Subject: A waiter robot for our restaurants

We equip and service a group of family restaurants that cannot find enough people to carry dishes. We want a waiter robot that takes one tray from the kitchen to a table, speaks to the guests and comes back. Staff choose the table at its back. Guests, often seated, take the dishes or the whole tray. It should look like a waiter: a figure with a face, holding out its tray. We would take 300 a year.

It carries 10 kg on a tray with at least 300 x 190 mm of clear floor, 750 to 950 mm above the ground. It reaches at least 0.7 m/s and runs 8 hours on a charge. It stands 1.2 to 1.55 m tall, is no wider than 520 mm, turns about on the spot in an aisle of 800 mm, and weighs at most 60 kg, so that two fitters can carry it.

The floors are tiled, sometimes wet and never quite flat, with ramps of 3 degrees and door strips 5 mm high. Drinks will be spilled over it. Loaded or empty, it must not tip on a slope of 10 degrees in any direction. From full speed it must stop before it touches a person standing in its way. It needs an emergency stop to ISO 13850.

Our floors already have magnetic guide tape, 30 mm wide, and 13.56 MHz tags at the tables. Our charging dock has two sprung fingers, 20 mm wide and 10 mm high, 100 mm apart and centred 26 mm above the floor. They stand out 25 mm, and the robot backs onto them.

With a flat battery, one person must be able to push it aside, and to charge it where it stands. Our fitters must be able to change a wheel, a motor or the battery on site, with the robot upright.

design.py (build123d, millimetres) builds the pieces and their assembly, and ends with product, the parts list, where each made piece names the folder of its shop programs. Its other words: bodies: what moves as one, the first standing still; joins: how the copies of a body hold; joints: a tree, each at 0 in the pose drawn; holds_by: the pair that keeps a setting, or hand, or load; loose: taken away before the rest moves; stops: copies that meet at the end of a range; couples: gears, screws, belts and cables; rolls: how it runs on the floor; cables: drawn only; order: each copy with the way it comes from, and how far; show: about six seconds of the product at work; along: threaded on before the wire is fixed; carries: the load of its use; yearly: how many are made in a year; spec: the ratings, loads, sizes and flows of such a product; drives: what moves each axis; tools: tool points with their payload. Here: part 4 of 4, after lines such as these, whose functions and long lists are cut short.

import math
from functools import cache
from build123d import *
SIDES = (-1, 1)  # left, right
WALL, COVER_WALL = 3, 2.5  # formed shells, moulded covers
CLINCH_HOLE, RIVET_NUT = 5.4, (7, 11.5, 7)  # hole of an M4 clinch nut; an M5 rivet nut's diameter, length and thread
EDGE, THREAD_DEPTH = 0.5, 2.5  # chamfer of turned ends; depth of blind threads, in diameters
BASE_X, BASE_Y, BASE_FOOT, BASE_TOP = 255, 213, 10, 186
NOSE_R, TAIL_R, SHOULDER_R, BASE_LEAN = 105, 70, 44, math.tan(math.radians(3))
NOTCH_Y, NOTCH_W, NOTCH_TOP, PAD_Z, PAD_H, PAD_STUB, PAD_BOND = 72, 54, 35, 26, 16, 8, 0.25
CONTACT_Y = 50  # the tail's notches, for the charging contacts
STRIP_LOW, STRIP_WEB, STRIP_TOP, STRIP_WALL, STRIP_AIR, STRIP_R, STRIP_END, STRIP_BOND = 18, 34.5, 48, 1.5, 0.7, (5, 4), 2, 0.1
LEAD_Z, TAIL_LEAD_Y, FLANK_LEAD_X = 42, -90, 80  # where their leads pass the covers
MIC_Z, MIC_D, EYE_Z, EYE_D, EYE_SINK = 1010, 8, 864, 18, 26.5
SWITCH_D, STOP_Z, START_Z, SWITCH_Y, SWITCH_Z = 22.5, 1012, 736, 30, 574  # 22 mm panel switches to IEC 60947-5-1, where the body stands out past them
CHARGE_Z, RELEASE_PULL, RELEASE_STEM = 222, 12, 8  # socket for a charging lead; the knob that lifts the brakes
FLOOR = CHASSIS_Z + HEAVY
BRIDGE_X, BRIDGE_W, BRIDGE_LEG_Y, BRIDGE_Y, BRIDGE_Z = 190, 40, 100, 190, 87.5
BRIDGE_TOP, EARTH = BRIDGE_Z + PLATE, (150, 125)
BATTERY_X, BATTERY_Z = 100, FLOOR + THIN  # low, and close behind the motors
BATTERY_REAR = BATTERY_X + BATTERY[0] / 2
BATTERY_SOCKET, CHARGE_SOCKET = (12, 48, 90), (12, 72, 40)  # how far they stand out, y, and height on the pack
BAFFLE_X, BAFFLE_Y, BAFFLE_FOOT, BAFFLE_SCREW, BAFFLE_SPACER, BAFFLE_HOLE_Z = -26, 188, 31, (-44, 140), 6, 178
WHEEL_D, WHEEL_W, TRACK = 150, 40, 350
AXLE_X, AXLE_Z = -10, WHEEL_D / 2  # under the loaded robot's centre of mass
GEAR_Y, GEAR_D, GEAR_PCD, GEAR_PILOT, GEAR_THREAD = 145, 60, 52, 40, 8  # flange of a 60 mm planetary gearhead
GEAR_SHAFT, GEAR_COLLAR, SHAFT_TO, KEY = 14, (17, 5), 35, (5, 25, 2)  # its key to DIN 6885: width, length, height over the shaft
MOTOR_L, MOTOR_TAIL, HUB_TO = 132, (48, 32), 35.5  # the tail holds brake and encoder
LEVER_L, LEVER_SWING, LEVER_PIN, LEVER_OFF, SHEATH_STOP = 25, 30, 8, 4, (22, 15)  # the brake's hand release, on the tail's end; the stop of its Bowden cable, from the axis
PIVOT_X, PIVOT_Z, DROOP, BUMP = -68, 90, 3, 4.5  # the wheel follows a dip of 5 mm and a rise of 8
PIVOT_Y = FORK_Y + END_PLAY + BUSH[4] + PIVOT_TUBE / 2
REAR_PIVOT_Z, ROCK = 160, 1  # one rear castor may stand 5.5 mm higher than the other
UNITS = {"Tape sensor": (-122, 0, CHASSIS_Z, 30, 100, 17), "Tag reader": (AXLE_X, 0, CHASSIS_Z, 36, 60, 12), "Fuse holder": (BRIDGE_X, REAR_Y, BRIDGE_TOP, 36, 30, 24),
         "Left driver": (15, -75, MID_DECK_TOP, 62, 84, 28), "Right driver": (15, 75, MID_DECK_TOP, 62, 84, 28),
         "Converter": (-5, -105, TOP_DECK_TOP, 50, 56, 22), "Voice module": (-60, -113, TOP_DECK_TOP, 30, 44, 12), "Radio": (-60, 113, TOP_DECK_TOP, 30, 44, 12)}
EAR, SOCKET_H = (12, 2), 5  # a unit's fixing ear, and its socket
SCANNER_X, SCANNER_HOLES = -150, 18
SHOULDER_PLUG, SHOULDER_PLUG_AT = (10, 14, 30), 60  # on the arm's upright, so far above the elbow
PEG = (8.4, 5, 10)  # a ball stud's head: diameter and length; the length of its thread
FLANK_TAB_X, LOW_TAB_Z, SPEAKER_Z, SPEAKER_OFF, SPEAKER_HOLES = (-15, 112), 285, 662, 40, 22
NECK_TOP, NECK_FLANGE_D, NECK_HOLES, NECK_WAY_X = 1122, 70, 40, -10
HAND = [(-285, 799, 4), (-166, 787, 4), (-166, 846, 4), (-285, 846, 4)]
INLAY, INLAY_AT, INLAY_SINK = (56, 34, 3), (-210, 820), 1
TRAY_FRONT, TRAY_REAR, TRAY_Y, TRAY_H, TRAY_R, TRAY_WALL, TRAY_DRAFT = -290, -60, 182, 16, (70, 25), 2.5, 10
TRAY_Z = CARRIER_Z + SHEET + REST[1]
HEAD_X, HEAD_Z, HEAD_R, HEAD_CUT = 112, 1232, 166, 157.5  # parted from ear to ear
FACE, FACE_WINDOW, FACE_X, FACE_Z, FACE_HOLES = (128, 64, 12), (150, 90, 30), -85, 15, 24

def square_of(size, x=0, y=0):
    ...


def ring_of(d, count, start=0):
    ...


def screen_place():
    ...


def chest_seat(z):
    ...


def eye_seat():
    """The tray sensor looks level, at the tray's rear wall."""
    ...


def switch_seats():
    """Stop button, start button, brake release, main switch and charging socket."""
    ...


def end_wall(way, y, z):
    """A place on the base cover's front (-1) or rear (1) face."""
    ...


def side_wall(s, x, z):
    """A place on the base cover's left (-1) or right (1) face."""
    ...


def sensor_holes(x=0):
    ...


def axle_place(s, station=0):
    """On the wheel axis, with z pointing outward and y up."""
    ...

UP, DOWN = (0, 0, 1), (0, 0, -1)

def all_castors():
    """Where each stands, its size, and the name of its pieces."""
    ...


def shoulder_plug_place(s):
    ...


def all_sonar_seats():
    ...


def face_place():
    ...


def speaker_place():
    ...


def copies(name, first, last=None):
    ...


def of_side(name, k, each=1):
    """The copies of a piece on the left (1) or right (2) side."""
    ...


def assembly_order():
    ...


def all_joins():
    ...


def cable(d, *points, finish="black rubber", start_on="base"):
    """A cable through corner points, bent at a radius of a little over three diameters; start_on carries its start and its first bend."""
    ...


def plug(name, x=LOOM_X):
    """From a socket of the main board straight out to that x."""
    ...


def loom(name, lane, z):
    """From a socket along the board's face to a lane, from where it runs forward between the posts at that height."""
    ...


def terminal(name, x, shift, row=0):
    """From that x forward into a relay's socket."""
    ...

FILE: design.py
def beside(switch, u, v, depth, lead):
    """Straight up to a terminal on the side of a switch; (u, v) points to that side."""
    return [switch.from_local_coords((u * r, v * r, -depth)) for r in (10 + lead, 10)]


def socket(name, z, shift=0):
    """From that height down into a unit's socket."""
    x, y, floor, _, _, height = UNITS[name]
    return [(x + shift, y, z), (x + shift, y, floor + height + SOCKET_H)]


def behind(plane, depth, lead=20, u=0, v=0):
    """Straight up to the back of a part that reaches so deep under its plane."""
    return [plane.from_local_coords((u, v, -depth - lead)), plane.from_local_coords((u, v, -depth))]


def all_cables():
    stop, start, release, main, charge = switch_seats()
    screen, sonars, red = Plane(screen_place()), all_sonar_seats(), "red plastic"
    ring = [sonars[k] for k in (0, 1, 3, 5, 7, 6, 4, 2)]
    rise = lambda x, y, low, high: [(x, y, low), (x, y, high)]
    pack_x, pack_y, pack_z = Vector(BATTERY_REAR, 0, BATTERY_Z) + Vector(BATTERY_SOCKET)
    contact_x, contact_y, contact_z = Vector(BATTERY_REAR, 0, BATTERY_Z) + Vector(CHARGE_SOCKET)
    under, over = 335, 549  # the looms pass under and over the board plate
    ahead, fuses = 205.5, 155  # the pack's lead runs ahead of the castor beam, tied to a pillar, and over the fuses
    behind_edge = lambda wall: wall.from_local_coords((0, 0, STRIP_BOND))
    scanner_plug = lambda y: (SCANNER_X + 31, y, BAFFLE_HOLE_Z)
    leads = [
        cable(7, (pack_x, pack_y, pack_z), (ahead, pack_y, pack_z), (ahead, 122, fuses), *socket("Fuse holder", fuses, 10), finish=red),
        cable(3, (pack_x - 6, pack_y + 12, pack_z), (pack_x - 6, 100, pack_z), *rise(*EARTH, 100, FLOOR + 2.75)),
        cable(5, *beside(charge, -1, 0, 34, 38)[::-1], *rise(200, -pack_y, 195, pack_z), (pack_x, -pack_y, pack_z), finish=red),
        cable(7, *socket("Fuse holder", 185, -1)[::-1], *rise(214, 130, 230, 400), *beside(main, 1, 0, 34, 85), finish=red),
        cable(4, *socket("Fuse holder", 200, -11)[::-1], *rise(205, 143, 235, 400), *beside(main, 1, 0, 41, 85), finish=red),
        cable(7, *beside(main, 0, -1, 34, 22)[::-1], (241, 75, 470), *terminal("Drive relay", 241, -7), finish=red),
        cable(4, *plug("supply"), *beside(main, 0, -1, 22, 14), finish=red),
        cable(3, *beside(release, 0, -1, 22, 14)[::-1], (229, -73, 490), *terminal("Safety relay", 229, 9, 4)),
        cable(4, *plug("safety", 238), *terminal("Safety relay", 238, 9)), cable(4, *terminal("Safety relay", 240, 15)[::-1], *terminal("Drive relay", 240, -15)),
        cable(4, *behind(stop, 45, 18)[::-1], (150, -86, 980), *rise(150, -96, 900, 730), (200, -62, 640), (205, -62, 570), (236, -85, 490), *terminal("Safety relay", 236, -3)),
        cable(3, *behind(start, 45, 25)[::-1], (188, -20, 700), (205, -52, 620), (208, -54, 570), (233, -79, 490), *terminal("Safety relay", 233, 3)),
        cable(3, *terminal("Safety relay", 234, -9)[::-1], (234, -91, 310), (200, -8, 310), *rise(4, -8, 310, 138), (-100, -8, 138), (-150, 0, 85), *rise(-238, 0, 85, LEAD_Z),
              behind_edge(end_wall(-1, 0, LEAD_Z))),
        cable(3, *terminal("Safety relay", 234, -15)[::-1], (234, -97, 415), *rise(214, -130, 350, 235), (212, -100, 215), *rise(202, -68, 205, 125), *rise(240, TAIL_LEAD_Y, 95, LEAD_Z), behind_edge(end_wall(1, TAIL_LEAD_Y, LEAD_Z))),
        cable(3, *terminal("Safety relay", 229, -15, -4)[::-1], (229, -97, 400), (190, -130, 315), *rise(FLANK_LEAD_X, -178, 315, LEAD_Z), behind_edge(side_wall(-1, FLANK_LEAD_X, LEAD_Z))),
        cable(3, *terminal("Safety relay", 229, 3, -4)[::-1], (229, -79, 303), (200, 100, 303), (180, 135, 315), *rise(FLANK_LEAD_X, 178, 315, LEAD_Z), behind_edge(side_wall(1, FLANK_LEAD_X, LEAD_Z))),
        cable(3, *terminal("Safety relay", 229, -3, -4)[::-1], (229, -85, 298), (200, -1.6, 298), *rise(-10, -1.6, 298, BAFFLE_HOLE_Z), scanner_plug(-1.6)),
        cable(4, *loom("converter", -36, under), (40, -36, under), *socket("Converter", under)), cable(4, *loom("voice", -29, under), (20, -29, under), *socket("Voice module", under, -6)),
        cable(4, *loom("radio", 29, under), (20, 29, under), *socket("Radio", under)), cable(4, *loom("sonars", 36, under), (0, 36, under), *behind(ring[0], 20, 30, 0, 8)),
        cable(3, *loom("scanner", 4, under), *rise(-10, 1.6, under, BAFFLE_HOLE_Z), scanner_plug(1.6)),
        cable(4, *loom("tape", -4, under), *rise(-4, -12, under, 134), *socket("Tape sensor", 134, -6)),
        cable(3, *socket("Tape sensor", 55, 7)[::-1], *socket("Tag reader", 55, -8)),
        *[cable(3, *behind(a, 20, 22, 3, 8)[::-1], *behind(b, 20, 22, -3, 8)) for a, b in zip(ring, ring[1:])],
        cable(3, *socket("Voice module", 400, 6)[::-1], *rise(-12, -22, 520, 624), *behind(Plane(speaker_place()), 0, 22, 22)),
        cable(5, *loom("screen", 0, over), *rise(135, 0, over, 850), *behind(screen, 22, 30)),
        cable(3, *behind(chest_seat(MIC_Z), 8.3, 25)[::-1], *rise(84, -10, 992, 900), *behind(screen, 22, 30, -25)),
        cable(3, *loom("eye", -12, over), *rise(88, -12, over, 850), *behind(eye_seat(), EYE_SINK)),
        cable(4, *loom("face", 8, over), *rise(92, 8, over, 1005), *rise(HEAD_X + NECK_WAY_X, 0, 1050, 1180), *behind(Plane(face_place()), 0, 45, -40))]
    for k, (s, side) in enumerate(zip(SIDES, ("Left", "Right"))):
        driver, pad_in, joint = f"{side} driver", BASE_X - WALL - BASE_LEAN * (PAD_Z - BASE_FOOT), Plane(shoulder_plug_place(s))
        tail, stop_x = Plane(axle_place(s, -MOTOR_L - LEVER_OFF)), AXLE_X - s * SHEATH_STOP[0]
        outlet, lever = Vector(-MOTOR_TAIL[0] / 2, 0, 0).rotate(Axis.Y, 23), Vector(LEVER_L, 0, 0).rotate(Axis.Z, -LEVER_SWING)
        across_deck = [(240, 93, 322), (22, 80, 322), (14, 38, 282)] if s > 0 else [(240, 85, 320), (200, 20, 320), (14, -38, 320)]
        sheath = cable(5, tail.from_local_coords((*SHEATH_STOP, 0)), (stop_x, s * 9, 112), *([(-8, 10, 140), (-8, 10, 270)] if s > 0 else [(stop_x, -9, 270)]), (126, s * 16.5, 385),
                       (126, s * 6 - SWITCH_Y, 520), *behind(release, 45, 40, 3 * s), start_on=f"{side.lower()} swing arm")
        leads += [
            cable(6, *terminal("Drive relay", 240, 3 + 8 * k)[::-1], *across_deck, (14, s * 38, 236), *socket(driver, 203, -1), finish=red),
            cable(4, *loom(f"{side.lower()} driver", s * 21, under), (40, s * 21, under), *rise(-2, s * 38, under, 236), *socket(driver, 203, -17)),
            # The Bowden cable of the brake release: its sheath, and in it the wire from the lever to the knob.
            sheath, {"d": 1.5, "finish": "steel", "through": [[f"{side.lower()} brake lever", tail.from_local_coords(lever + Vector(0, 3.5, 0)), UP], *sheath["through"],
                                                              ["release knob", behind(release, 39.9, 0, 3 * s)[0], release.z_dir]]},
            # The motor's cable leaves forward, toward the pivot, where the arm moves least.
            cable(7, *[Vector(AXLE_X, s * 30, AXLE_Z) + outlet * far for far in (1, 1.9)], (-52, s * 30, 139), *rise(66, s * 30, 139, 222), *socket(driver, 222, 16),
                  start_on=f"{side.lower()} swing arm"),
            cable(3, *loom(f"{side.lower()} infrared", s * 12, under), *rise(23 + 3 * s, s * 2.5, under, 143), (-100, s * 2.5, 143), (-150, s * NOTCH_Y, 84),
                  *rise(-240, s * NOTCH_Y, 84, PAD_Z), (-pad_in, s * NOTCH_Y, PAD_Z)),
            cable(3, (pad_in, s * CONTACT_Y, PAD_Z), (238, s * CONTACT_Y, PAD_Z), (238, s * contact_y, contact_z), (contact_x, s * contact_y, contact_z), finish=red if s > 0 else "black rubber"),
            cable(3, *loom(f"{side.lower()} hand", s * 20, over), *rise(108, s * 28, over, 938), (108, s * 80, 938), (108, s * 105, 948),
                  *[joint.from_local_coords((0, 0, SHOULDER_PLUG[2] + z)) for z in (47, 0)]),
            cable(3, *behind(joint, 0, 15)[::-1], (106, s * 183, 827), (-125, s * 183, 827), (-142, s * 169.5, 826), *behind(sonars[8 + k], 20, 30, 0, 8)),
            cable(2, (INLAY_AT[0] - 20, s * 196, 825), (-242, s * 196, 825), (-256, s * 187, 825), (HAND[0][0] + 14.6, s * 187, 825))]
    return leads


def made(folder, material, finish):
    return {"folder": folder, "material": material, "finish": finish}


def bought(name, finish, material, grams, **more):
    return {"bought": name, "finish": finish, "material": material, "grams": grams, **more}


def tapped(d, pitch, points, depth, start=0):
    return [{"male": False, "d": d, "pitch": pitch, "from": [x, y, start], "to": [x, y, start + depth]} for x, y in points]


WHITE, BLUE, BLACK, STEEL, ALUMINIUM = "#e6e6ec paint", "#3462d0 paint", "black paint", "mild steel S235", "aluminium 5052-H32"
GEARMOTOR = "brushless DC motor 24 V 60 W with 25:1 planetary gearhead (340 N radial), spring-applied brake 0.15 N m with a hand release lever, Hall sensors and 500-line encoder"
WHEEL, CASTOR = "drive wheel 150 x 40, polyurethane on aluminium, bore 14 with keyway", "swivel castor 50 mm with ball races, 40 kg"
LARGE_CASTOR = "swivel castor 75 mm with ball races, 60 kg"
RELEASE = "pull knob 22 mm for two Bowden cables, turn to lock, with a normally closed contact"
SAFETY_EDGE = "hollow safety edge 30 x 14, {} mm long, self-adhesive, notched to order, with an 8k2 end resistor: closes after 2 mm at 25 N, 7 mm of overtravel"
SWITCH_THREAD = [{"male": True, "d": 22, "pitch": 1, "from": [0, 0, 0], "to": [0, 0, -14]}]
MADE = {
    ("ABS", WHITE): ("Nose", "Tail", "Skirt front", "Skirt rear", "Hatch", "Torso front", "Torso rear", "Head front", "Head rear", "Left upper arm", "Right upper arm", "Left forearm",
                     "Right forearm", "Forearm liner", "Left hand", "Right hand", "Left palm", "Right palm", "Elbow cap", "Ear disc"),
    ("ABS", BLUE): ("Left flank", "Right flank", "Belly panel", "Elbow ring", "Ear ring"), ("ABS", "#3462d0 plastic"): ("Inlay",),
    ("ABS", "white plastic"): ("Shell boss", "Shell spacer", "Hatch boss", "Cover block", "Seam lug"), ("ABS", "#38363e plastic"): ("Collar", "Sensor plate"),
    ("acrylic", "#0c0c10 plastic"): ("Visor",), ("PP", "#55545c plastic"): ("Tray",), ("rubber EPDM", "black rubber"): ("Bumper", "Tail bumper", "Left bumper", "Right bumper"),
    (STEEL, BLACK): ("Chassis", "Bridge", "Left swing arm", "Right swing arm", "Pivot tube", "Baffle", "Frame foot", "Post", "Skirt ring", "Chest ring", "Top plate", "Beam", "Beam end",
                     "Neck", "Neck flange", "Arm bar", "Upright", "Arm flange", "Rail", "Tail block", "Battery tray", "Pivot fork", "Board plate", "Castor seat", "Flank stay",
                     "Nose brace", "Mid deck", "Castor beam"),
    (STEEL, "zinc steel"): ("Motor plate", "Battery strap", "Head bracket", "Rear fork"),
    (ALUMINIUM, "black anodised aluminium"): ("Top deck",), (ALUMINIUM, "aluminium"): ("Carrier",),
    ("aluminium 6061-T6", "black anodised aluminium"): ("Low pillar", "Rear pillar"), ("aluminium 6061-T6", BLACK): ("Mid pillar",),
    ("aluminium 6061-T6", "aluminium"): ("Front clip", "Clip rod", "Rod block"), ("FR4", "green plastic"): ("Main board",)}
STANDARD = {
    "ISO7380 M3x8": ("Board screw",), "ISO7380 M4x6": ("Fuse screw",), "ISO7380 M4x8": ("Unit screw", "Relay screw", "Speaker screw", "Face screw"),
    "ISO7380 M4x10": ("Scanner screw", "Clip screw", "Rod screw", "Upper arm screw"), "ISO7380 M4x12": ("Tail screw", "Flank screw"), "ISO7380 M4x14": ("Baffle screw",), "ISO7380 M4x16": ("Hatch screw",),
    "ISO7380 M4x25": ("Ear screw", "Shell screw"), "ISO7380 M5x6": ("Earth screw",), "ISO7380 M5x8": ("Castor screw", "Strap screw", "Neck screw"), "ISO7380 M5x10": ("Motor screw",),
    "ISO7380 M5x12": ("Gear screw", "Wheel screw"), "ISO7380 M5x16": ("Liner screw",), "ISO7380 M5x20": ("Elbow screw",), "ISO7380 M5x40": ("Carrier screw",),
    "ISO7380 M8x20": ("Pillar screw",), "ISO4762 M6x12": ("Shoulder screw",), "ISO4762 M8x20": ("Frame screw",), "ISO4026 M8x35": ("Pillar stud",),
    "TAPPING 4.2x13": ("Boss screw",), "TAPPING 4.2x16": ("Block screw", "Long boss screw"), "TAPPING 4.2x32": ("Hand screw",), "CLINCH M4": ("Deck nut", "Tab nut", "Relay nut", "Ear nut"),
    "STANDOFF M3x12": ("Standoff",), "INSERT M4x8": ("Hatch insert",), "ISO2338 5x10": ("Dowel",), "DIN6799 12": ("Pin clip", "Rear pin clip")}

product = {
    "name": "Restaurant waiter robot",
    "yearly": 300,
    "pieces": {
        **{name: made(name.lower().replace(" ", "_"), *kind) for kind, names in MADE.items() for name in names},
        "Flank block": made("tail_block", STEEL, BLACK),
        **{name: {"bought": size} for size, names in STANDARD.items() for name in names},
        "Wrist screw": {"bought": "TAPPING 4.2x25", "finish": "blackened steel"},
        **{name: {"bought": "ISO7380 M4x8", "finish": "steel", "material": "stainless steel 304"} for name in ("Sensor screw", "Sensor plate screw")},  # not magnetic
        **{name: bought("thick washer DIN 7349 4.3 x 12 x 1.6", "zinc steel", "steel", 1.2) for name in ("Boss washer", "Shell washer", "Upper arm washer")},
        "Rivet nut": bought("blind rivet nut M5, knurled, with a flush head", "zinc steel", "steel", 1.5, threads=tapped(5, 0.8, [(0, 0)], RIVET_NUT[2], -RIVET_NUT[1])),
        "Ball stud": bought("ball stud 8.4 with a hexagon socket and a 4.2 x 10 tapping thread", "zinc steel", "steel", 4,
                            threads=[{"male": True, "d": 4.2, "pitch": -1.4, "from": [0, 0, 0], "to": [0, 0, -PEG[2]]}]),
        "Stud grommet": bought("grommet for a 12 mm hole in 3 mm sheet", "black rubber", "rubber", 0.7), "Baffle spacer": bought("spacer sleeve 10 x 4.3 x 6", "black anodised aluminium", "aluminium", 1),
        "Wheel washer": bought("washer 5.3 x 20 x 2", "zinc steel", "steel", 4), "Wrist washer": bought("washer 4.3 x 16 x 1.2", "blackened steel", "steel", 2),
        "Carrier spacer": bought("spacer sleeve 10 x 5.3 x 24", "aluminium", "aluminium", 4),
        "Pivot pin": bought("hardened and ground shaft 16 x 305 with a groove for an E-clip at each end", "steel", "steel", 478), "Bush": bought("flanged plain bush 16 x 18 x 17", "bronze", "sintered bronze", 8),
        "Rear pivot pin": bought("hardened and ground shaft 16 x 96 with a groove for an E-clip at each end", "steel", "steel", 148),
        "Gearmotor": bought(GEARMOTOR, "dark grey paint", "aluminium", 1700, threads=tapped(5, 0.8, ring_of(GEAR_PCD, 4, 45), -GEAR_THREAD)),
        "Gear shaft": bought(GEARMOTOR, "steel", "steel", 85, threads=tapped(5, 0.8, [(0, 0)], -THREAD_DEPTH * 5, SHAFT_TO)),
        "Brake lever": bought(GEARMOTOR, "zinc steel", "steel", 12),
        "Wheel hub": bought(WHEEL, "dark grey paint", "aluminium", 450), "Tyre": bought(WHEEL, "black rubber", "TPU", 240),
        "Castor plate": bought(CASTOR, "zinc steel", "steel", 130), "Castor fork": bought(CASTOR, "zinc steel", "steel", 70), "Castor wheel": bought(CASTOR, "dark grey plastic", "PA6", 45),
        "Front castor plate": bought(LARGE_CASTOR, "zinc steel", "steel", 130), "Front castor fork": bought(LARGE_CASTOR, "zinc steel", "steel", 110),
        "Front castor wheel": bought(LARGE_CASTOR, "dark grey plastic", "PA6", 110),
        **{name: bought("self-adhesive rubber buffer 16 x 10", "black rubber", "rubber", 2.5) for name in ("Droop buffer", "Beam buffer")},
        "Bump buffer": bought("self-adhesive rubber buffer 16 x 20", "black rubber", "rubber", 5),
        "Tray rest": bought("self-adhesive rubber buffer 12 x 3.5", "black rubber", "rubber", 0.5), "Clip buffer": bought("push-in rubber buffer 8", "black rubber", "rubber", 0.5),
        "Baffle grommet": bought("grommet for a 12 mm hole in 2 mm sheet", "black rubber", "rubber", 0.6), "Neck grommet": bought("grommet for a 12 mm hole in 6.5 mm plate", "black rubber", "rubber", 1),
        "Battery": bought("LiFePO4 battery pack 24 V 20 Ah with protection board, thermistor, a charging port that is dead until docked, and a fused charger input that wakes a flat or tripped pack", "dark grey plastic", "ABS", 4200),
        "Battery pad": bought("self-adhesive foam pad 50 x 24 x 6", "black foam", "foam", 1), "Ear pad": bought("self-adhesive foam pad 10 x 5", "black foam", "foam", 0.1),
        "Driver": bought("brushless motor driver 24 V 10 A, RS-485, with inrush limiter, wired enable input, slow-speed output and brake output", "black anodised aluminium", "aluminium", 220),
        "Converter": bought("DC-DC converter 24 V to 12 V 3 A", "aluminium", "aluminium", 110),
        "Drive relay": bought("relay 30 A DC, coil 24 V, with a force-guided feedback contact", "black plastic", "PA6", 90),
        "Safety relay": bought("safety relay 24 V 2 W: two stop channels, four 8k2 edge inputs, an interlock input, a self-resetting scanner input with two-channel muting, monitored reset and feedback, two outputs", "yellow plastic", "PA6", 160),
        "Fuse holder": bought("fuse holder with blade fuses 20 A and 5 A", "black plastic", "PA6", 35),
        "Voice module": bought("voice module with amplifier 12 V 5 W, RS-485", "dark grey plastic", "ABS", 25), "Radio": bought("radio module 2.4 GHz, RS-485", "dark grey plastic", "ABS", 25),
        "Tape sensor": bought("magnetic tape sensor 12 V, RS-485", "black plastic", "ABS", 100, threads=tapped(4, 0.7, sensor_holes(), 8)),
        "Tag reader": bought("tag reader 13.56 MHz, RS-485", "black plastic", "ABS", 40, threads=tapped(4, 0.7, sensor_holes(), 8)),
        "Scanner": bought("laser scanner 12 V 4 W with three zone outputs, a fault output and a normally closed stop contact", "black plastic", "PC", 130, threads=tapped(4, 0.7, [(0, s * SCANNER_HOLES) for s in SIDES], 9)),
        "Sonar": bought("ultrasonic sender and receiver pair 40 kHz, RS-485", "black plastic", "ABS", 14), "Infrared sensor": bought("infrared proximity sensor 12 V", "black plastic", "PC", 6),
        "Charging contact": bought("charging contact pad 10 A", "copper", "copper", 20), "Shoulder plug": bought("in-line plug and socket, 5 poles, keyed", "black plastic", "PA6", 5),
        **{name: bought(SAFETY_EDGE.format(length), "black rubber", "rubber EPDM", grams)
           for name, length, grams in (("Bumper switch", 730, 110), ("Tail switch", 520, 75), ("Left switch", 292, 48), ("Right switch", 292, 48))},
        "Grille cloth": bought("self-adhesive water-repellent speaker cloth, cut to size", "black fabric", "fabric", 3),
        "Microphone": bought("electret microphone 8 mm", "black plastic", "ABS", 1), "Tray sensor": bought("photoelectric sensor 18 mm 12 V, with background suppression at 50 mm", "black plastic", "ABS", 15),
        "Touch key": bought("capacitive touch key module 12 V, open collector", "green plastic", "ABS", 4), "Screen": bought("touch panel computer 7 inch 12 V 8 W, RS-485", "black plastic", "ABS", 450),
        "Speaker": bought("boxed speaker 8 ohm 5 W", "black plastic", "ABS", 120, threads=tapped(4, 0.7, [(0, s * SPEAKER_HOLES / 2) for s in SIDES], 8)),
        "Face": bought("LED matrix module 128 x 64 mm 12 V 3 W, RS-485", "black plastic", "ABS", 90, threads=tapped(4, 0.7, square_of(FACE_HOLES), 8)),
        "Stop button": bought("emergency stop button 22 mm, two normally closed contacts", "red plastic", "PA6", 45, threads=SWITCH_THREAD),
        "Start button": bought("lit push button 22 mm", "steel", "stainless steel 304", 35, threads=SWITCH_THREAD),
        "Release sleeve": bought(RELEASE, "steel", "stainless steel 304", 70, threads=SWITCH_THREAD), "Release knob": bought(RELEASE, "yellow plastic", "PA6", 25),
        "Charging socket": bought("keyed panel socket 22 mm for a charger, 24 V 10 A, with a contact that bars driving", "black plastic", "PA6", 25, threads=SWITCH_THREAD),
        "Main switch": bought("main switch 22 mm, two poles, 24 V 25 A", "black plastic", "PA6", 50, threads=SWITCH_THREAD),
        "Switch nut": bought("panel nut M22x1", "black plastic", "PA6", 2, threads=tapped(22, 1, [(0, 0)], 5))},
    "bodies": {
        "base": ["Chassis-1"],
        **{f"{side.lower()} swing arm": [f"{side} swing arm-1", *[f"{name}-{k}" for name in ("Pivot tube", "Motor plate", "Gearmotor", "Castor seat", "Front castor plate")], *of_side("Bush", k, 2),
                                         *of_side("Gear screw", k, 4), *of_side("Motor screw", k, 4), *of_side("Castor screw", k, 4)] for k, side in enumerate(("Left", "Right"), 1)},
        "castor beam": ["Castor beam-1", "Pivot tube-3", *copies("Bush", 5, 6), *copies("Castor seat", 3, 4), *copies("Beam buffer", 1, 2), *copies("Castor plate", 1, 2), *copies("Castor screw", 9, 16)],
        **{f"{side} brake lever": [f"Brake lever-{k}"] for k, side in enumerate(("left", "right"), 1)}, "release knob": ["Release knob-1"],
        **{f"{side} wheel": [f"{name}-{k}" for name in ("Gear shaft", "Wheel hub", "Tyre", "Wheel washer", "Wheel screw")] for k, side in enumerate(("left", "right"), 1)},
        **{f"{name} {part}": [f"{piece} {part}-{1 + (y > 0)}"] for name, (_, y, _, piece) in all_castors().items() for part in ("fork", "wheel")},
        "tray": ["Tray-1"]},
    "joins": all_joins(),

    # A swing arm rocks only where the floor is uneven; on a level floor its wheel and its castor hold it at 0. So do the rear castors with their beam.
    "joints": [
        *[joint for s, side in zip(SIDES, ("left", "right")) for joint in (
            {"name": f"{side} suspension", "type": "hinge", "on": "base", "moves": f"{side} swing arm", "at": [PIVOT_X, s * PIVOT_Y, PIVOT_Z], "axis": [0, 1, 0], "range": [-BUMP, DROOP]},
            {"name": f"{side} brake", "type": "hinge", "on": f"{side} swing arm", "moves": f"{side} brake lever", "at": axle_place(s, -MOTOR_L).position, "axis": [0, s, 0],
             "range": [0, LEVER_SWING], "holds_by": [f"Brake lever-{1 + (s > 0)}", f"Gearmotor-{1 + (s > 0)}"]},
            {"name": f"{side} wheel", "type": "hinge", "on": f"{side} swing arm", "moves": f"{side} wheel", "at": [AXLE_X, s * TRACK / 2, AXLE_Z], "axis": [0, -1, 0]})],
        {"name": "rear suspension", "type": "hinge", "on": "base", "moves": "castor beam", "at": [BRIDGE_X, 0, REAR_PIVOT_Z], "axis": [1, 0, 0], "range": [-ROCK, ROCK]},
        *[joint for name, (x, y, (d, _, top, trail), _) in all_castors().items() for joint in (
            {"name": f"{name} swivel", "type": "hinge", "on": name.replace("front ", "") + " swing arm" if x < 0 else "castor beam", "moves": f"{name} fork", "at": [x, y, top - 12], "axis": [0, 0, 1]},
            {"name": f"{name} castor", "type": "hinge", "on": f"{name} fork", "moves": f"{name} wheel", "at": [x + trail, y, d / 2], "axis": [0, -1, 0]})],
        {"name": "brake release", "type": "slide", "on": "base", "moves": "release knob", "at": switch_seats()[2].origin, "axis": switch_seats()[2].z_dir, "range": [0, RELEASE_PULL],
         "holds_by": ["Release knob-1", "Release sleeve-1"]},
        {"name": "tray", "type": "slide", "on": "base", "moves": "tray", "at": [(TRAY_FRONT + TRAY_REAR) / 2, 0, TRAY_Z], "axis": [0, 0, 1], "range": [0, 80], "loose": True}],
    "stops": [*[{"joint": f"{side.lower()} suspension", "at": angle, "between": [f"{side} swing arm-1", f"{buffer} buffer-{k}"]}
                for k, side in enumerate(("Left", "Right"), 1) for angle, buffer in ((DROOP, "Droop"), (-BUMP, "Bump"))],
              *[{"joint": "rear suspension", "at": s * ROCK, "between": [f"Beam buffer-{k}", f"Bridge-{k}"]} for k, s in enumerate(SIDES, 1)]],
    "couples": [{"follows": f"{side} brake", "drive": "brake release", "ratio": LEVER_SWING / RELEASE_PULL, "cable": True} for side in ("left", "right")],
    "rolls": {"along": [-1, 0, 0], "wheels": [["left wheel", "Tyre-1"], ["right wheel", "Tyre-2"],
                                              *[[f"{name} castor", f"{piece} wheel-{1 + (y > 0)}"] for name, (_, y, _, piece) in all_castors().items()]]},
    # 0.191 N m through 25:1 at 90%: 4.3 N m. The drivers hold it to 100 rpm, which is 0.79 m/s. Loaded, on a slope of 3 degrees and speeding up, each wheel needs 2.2 N m.
    # Each brake holds 3.7 N m at its wheel, where that slope asks 1.2. A door strip of 5 mm asks 3.4 N m a wheel of the loaded robot, and 4.3 where the empty one draws its rear castors over it.
    "drives": [{"joint": f"{side} wheel", "by": [f"Gearmotor-{k}", f"Gear shaft-{k}"], "rated": 4.3, "peak": 8.6, "speed": 600, "brake": True} for k, side in enumerate(("left", "right"), 1)],
    "tools": [{"on": "Tray-1", "at": [(TRAY_FRONT + TRAY_REAR) / 2, 0, TRAY_Z + TRAY_WALL], "payload_kg": 10}],
    "carries": [{"on": ["Tray-1"], "newtons": 100}],
    # Rails. Both fuses lie 200 mm of cable from the pack, behind the tail. The charging contacts go to the pack's charging port, and the socket on the back to its charger input,
    # so that a flat robot can be charged where it stands; the pack shuts its output off while a lead is plugged in.
    #   24 V, 20 A: battery, fuse, one pole of the main switch, drive relay. From its contact 16 A at the peak, a 2.5 mm2 pair to each driver.
    #   24 V, 5 A: battery, fuse, the other pole, 0.75 mm2 to the main board's 10 A plug; from the board 3 A to the converter, 0.5 A to safety relay and coil, and 0.2 A to the drivers' electronics.
    #   12 V, 3 A, of which 2 are used: converter, through the main board, to screen, scanner, face, voice module, radio, sonars and sensors.
    #   5 V, 1 A: the board's regulator, for its controller and the two RS-485 lines.
    #   0 V: a lead ties the pack's minus to the chassis, at the earth screw beside the pack.
    # Stop: the safety relay watches both contacts of the stop button, the four safety edges, the brake release's contact and the scanner's stop contact.
    # One of its outputs feeds the drive relay's coil, the other the drivers' enable inputs, so either alone stops the motors and lets the brakes close.
    # It stays off until the start button is pressed, and only takes that if the drive relay has opened; after the scanner alone it comes back by itself.
    # The scanner's stop field reaches 810 mm past the bumper: 450 to brake from full speed down a wet ramp, 110 for its lag, and 250 for a foot ahead of the shin that it sees.
    # Its outer zones, the sonars and the infrared sensors slow the robot before that. It backs, onto its dock only, at 0.1 m/s, which the edges' overtravel takes up.
    # For a turn on the spot the main board feeds the slow-speed output of each driver, which passes the signal on only at 0.05 m/s or less at its wheel.
    # Both signals together, led through the main board, mute the stop field at the safety relay.
    # Each driver needs a separate input for its electronics, fed through its lead from the main board: so it reports a standstill while the drive relay is open.
    # Motors and brakes are fed through the drive relay alone.
    # Each motor has one cable (phases, Hall sensors, encoder, brake) to its driver. The knob on the back lifts both brakes through Bowden cables,
    # with no current at all, and locks there, so that the robot can be pushed.
    # The drive line has the two drivers and the tape sensor (through it the tag reader); the body line the ring of sonars, the hands' sonars, face, screen, radio and voice module.
    # Scanner, infrared sensors, tray sensor and touch keys have inputs of their own; a key's wire joins its hand's lead at the sonar's plug, and that lead parts at the shoulder.
    # Sockets of one size have one pinout. The speaker hangs on the voice module, and the microphone on the screen.
    # Each cover's leads part at a plug behind it. Plugs, their slack, and the ties that hold the cables to decks, posts and bars are left out
    "cables": all_cables(),
    "order": assembly_order(),
    # It speeds up at no more than 0.3 m/s2, so that nothing spills. The tray has no drive: a guest lifts it off.
    "show": [{"move": {"roll": 420}, "seconds": 2.4}, {"move": {"tray": 80}, "seconds": 0.8}, {"move": {"tray": 0}, "seconds": 0.7}, {"move": {"roll": 0}, "seconds": 2.4}],
    "spec": {"grams": 50000, "volts": 24, "watts": 55, "run_hours": 8, "size": [None, None, 1400]}}
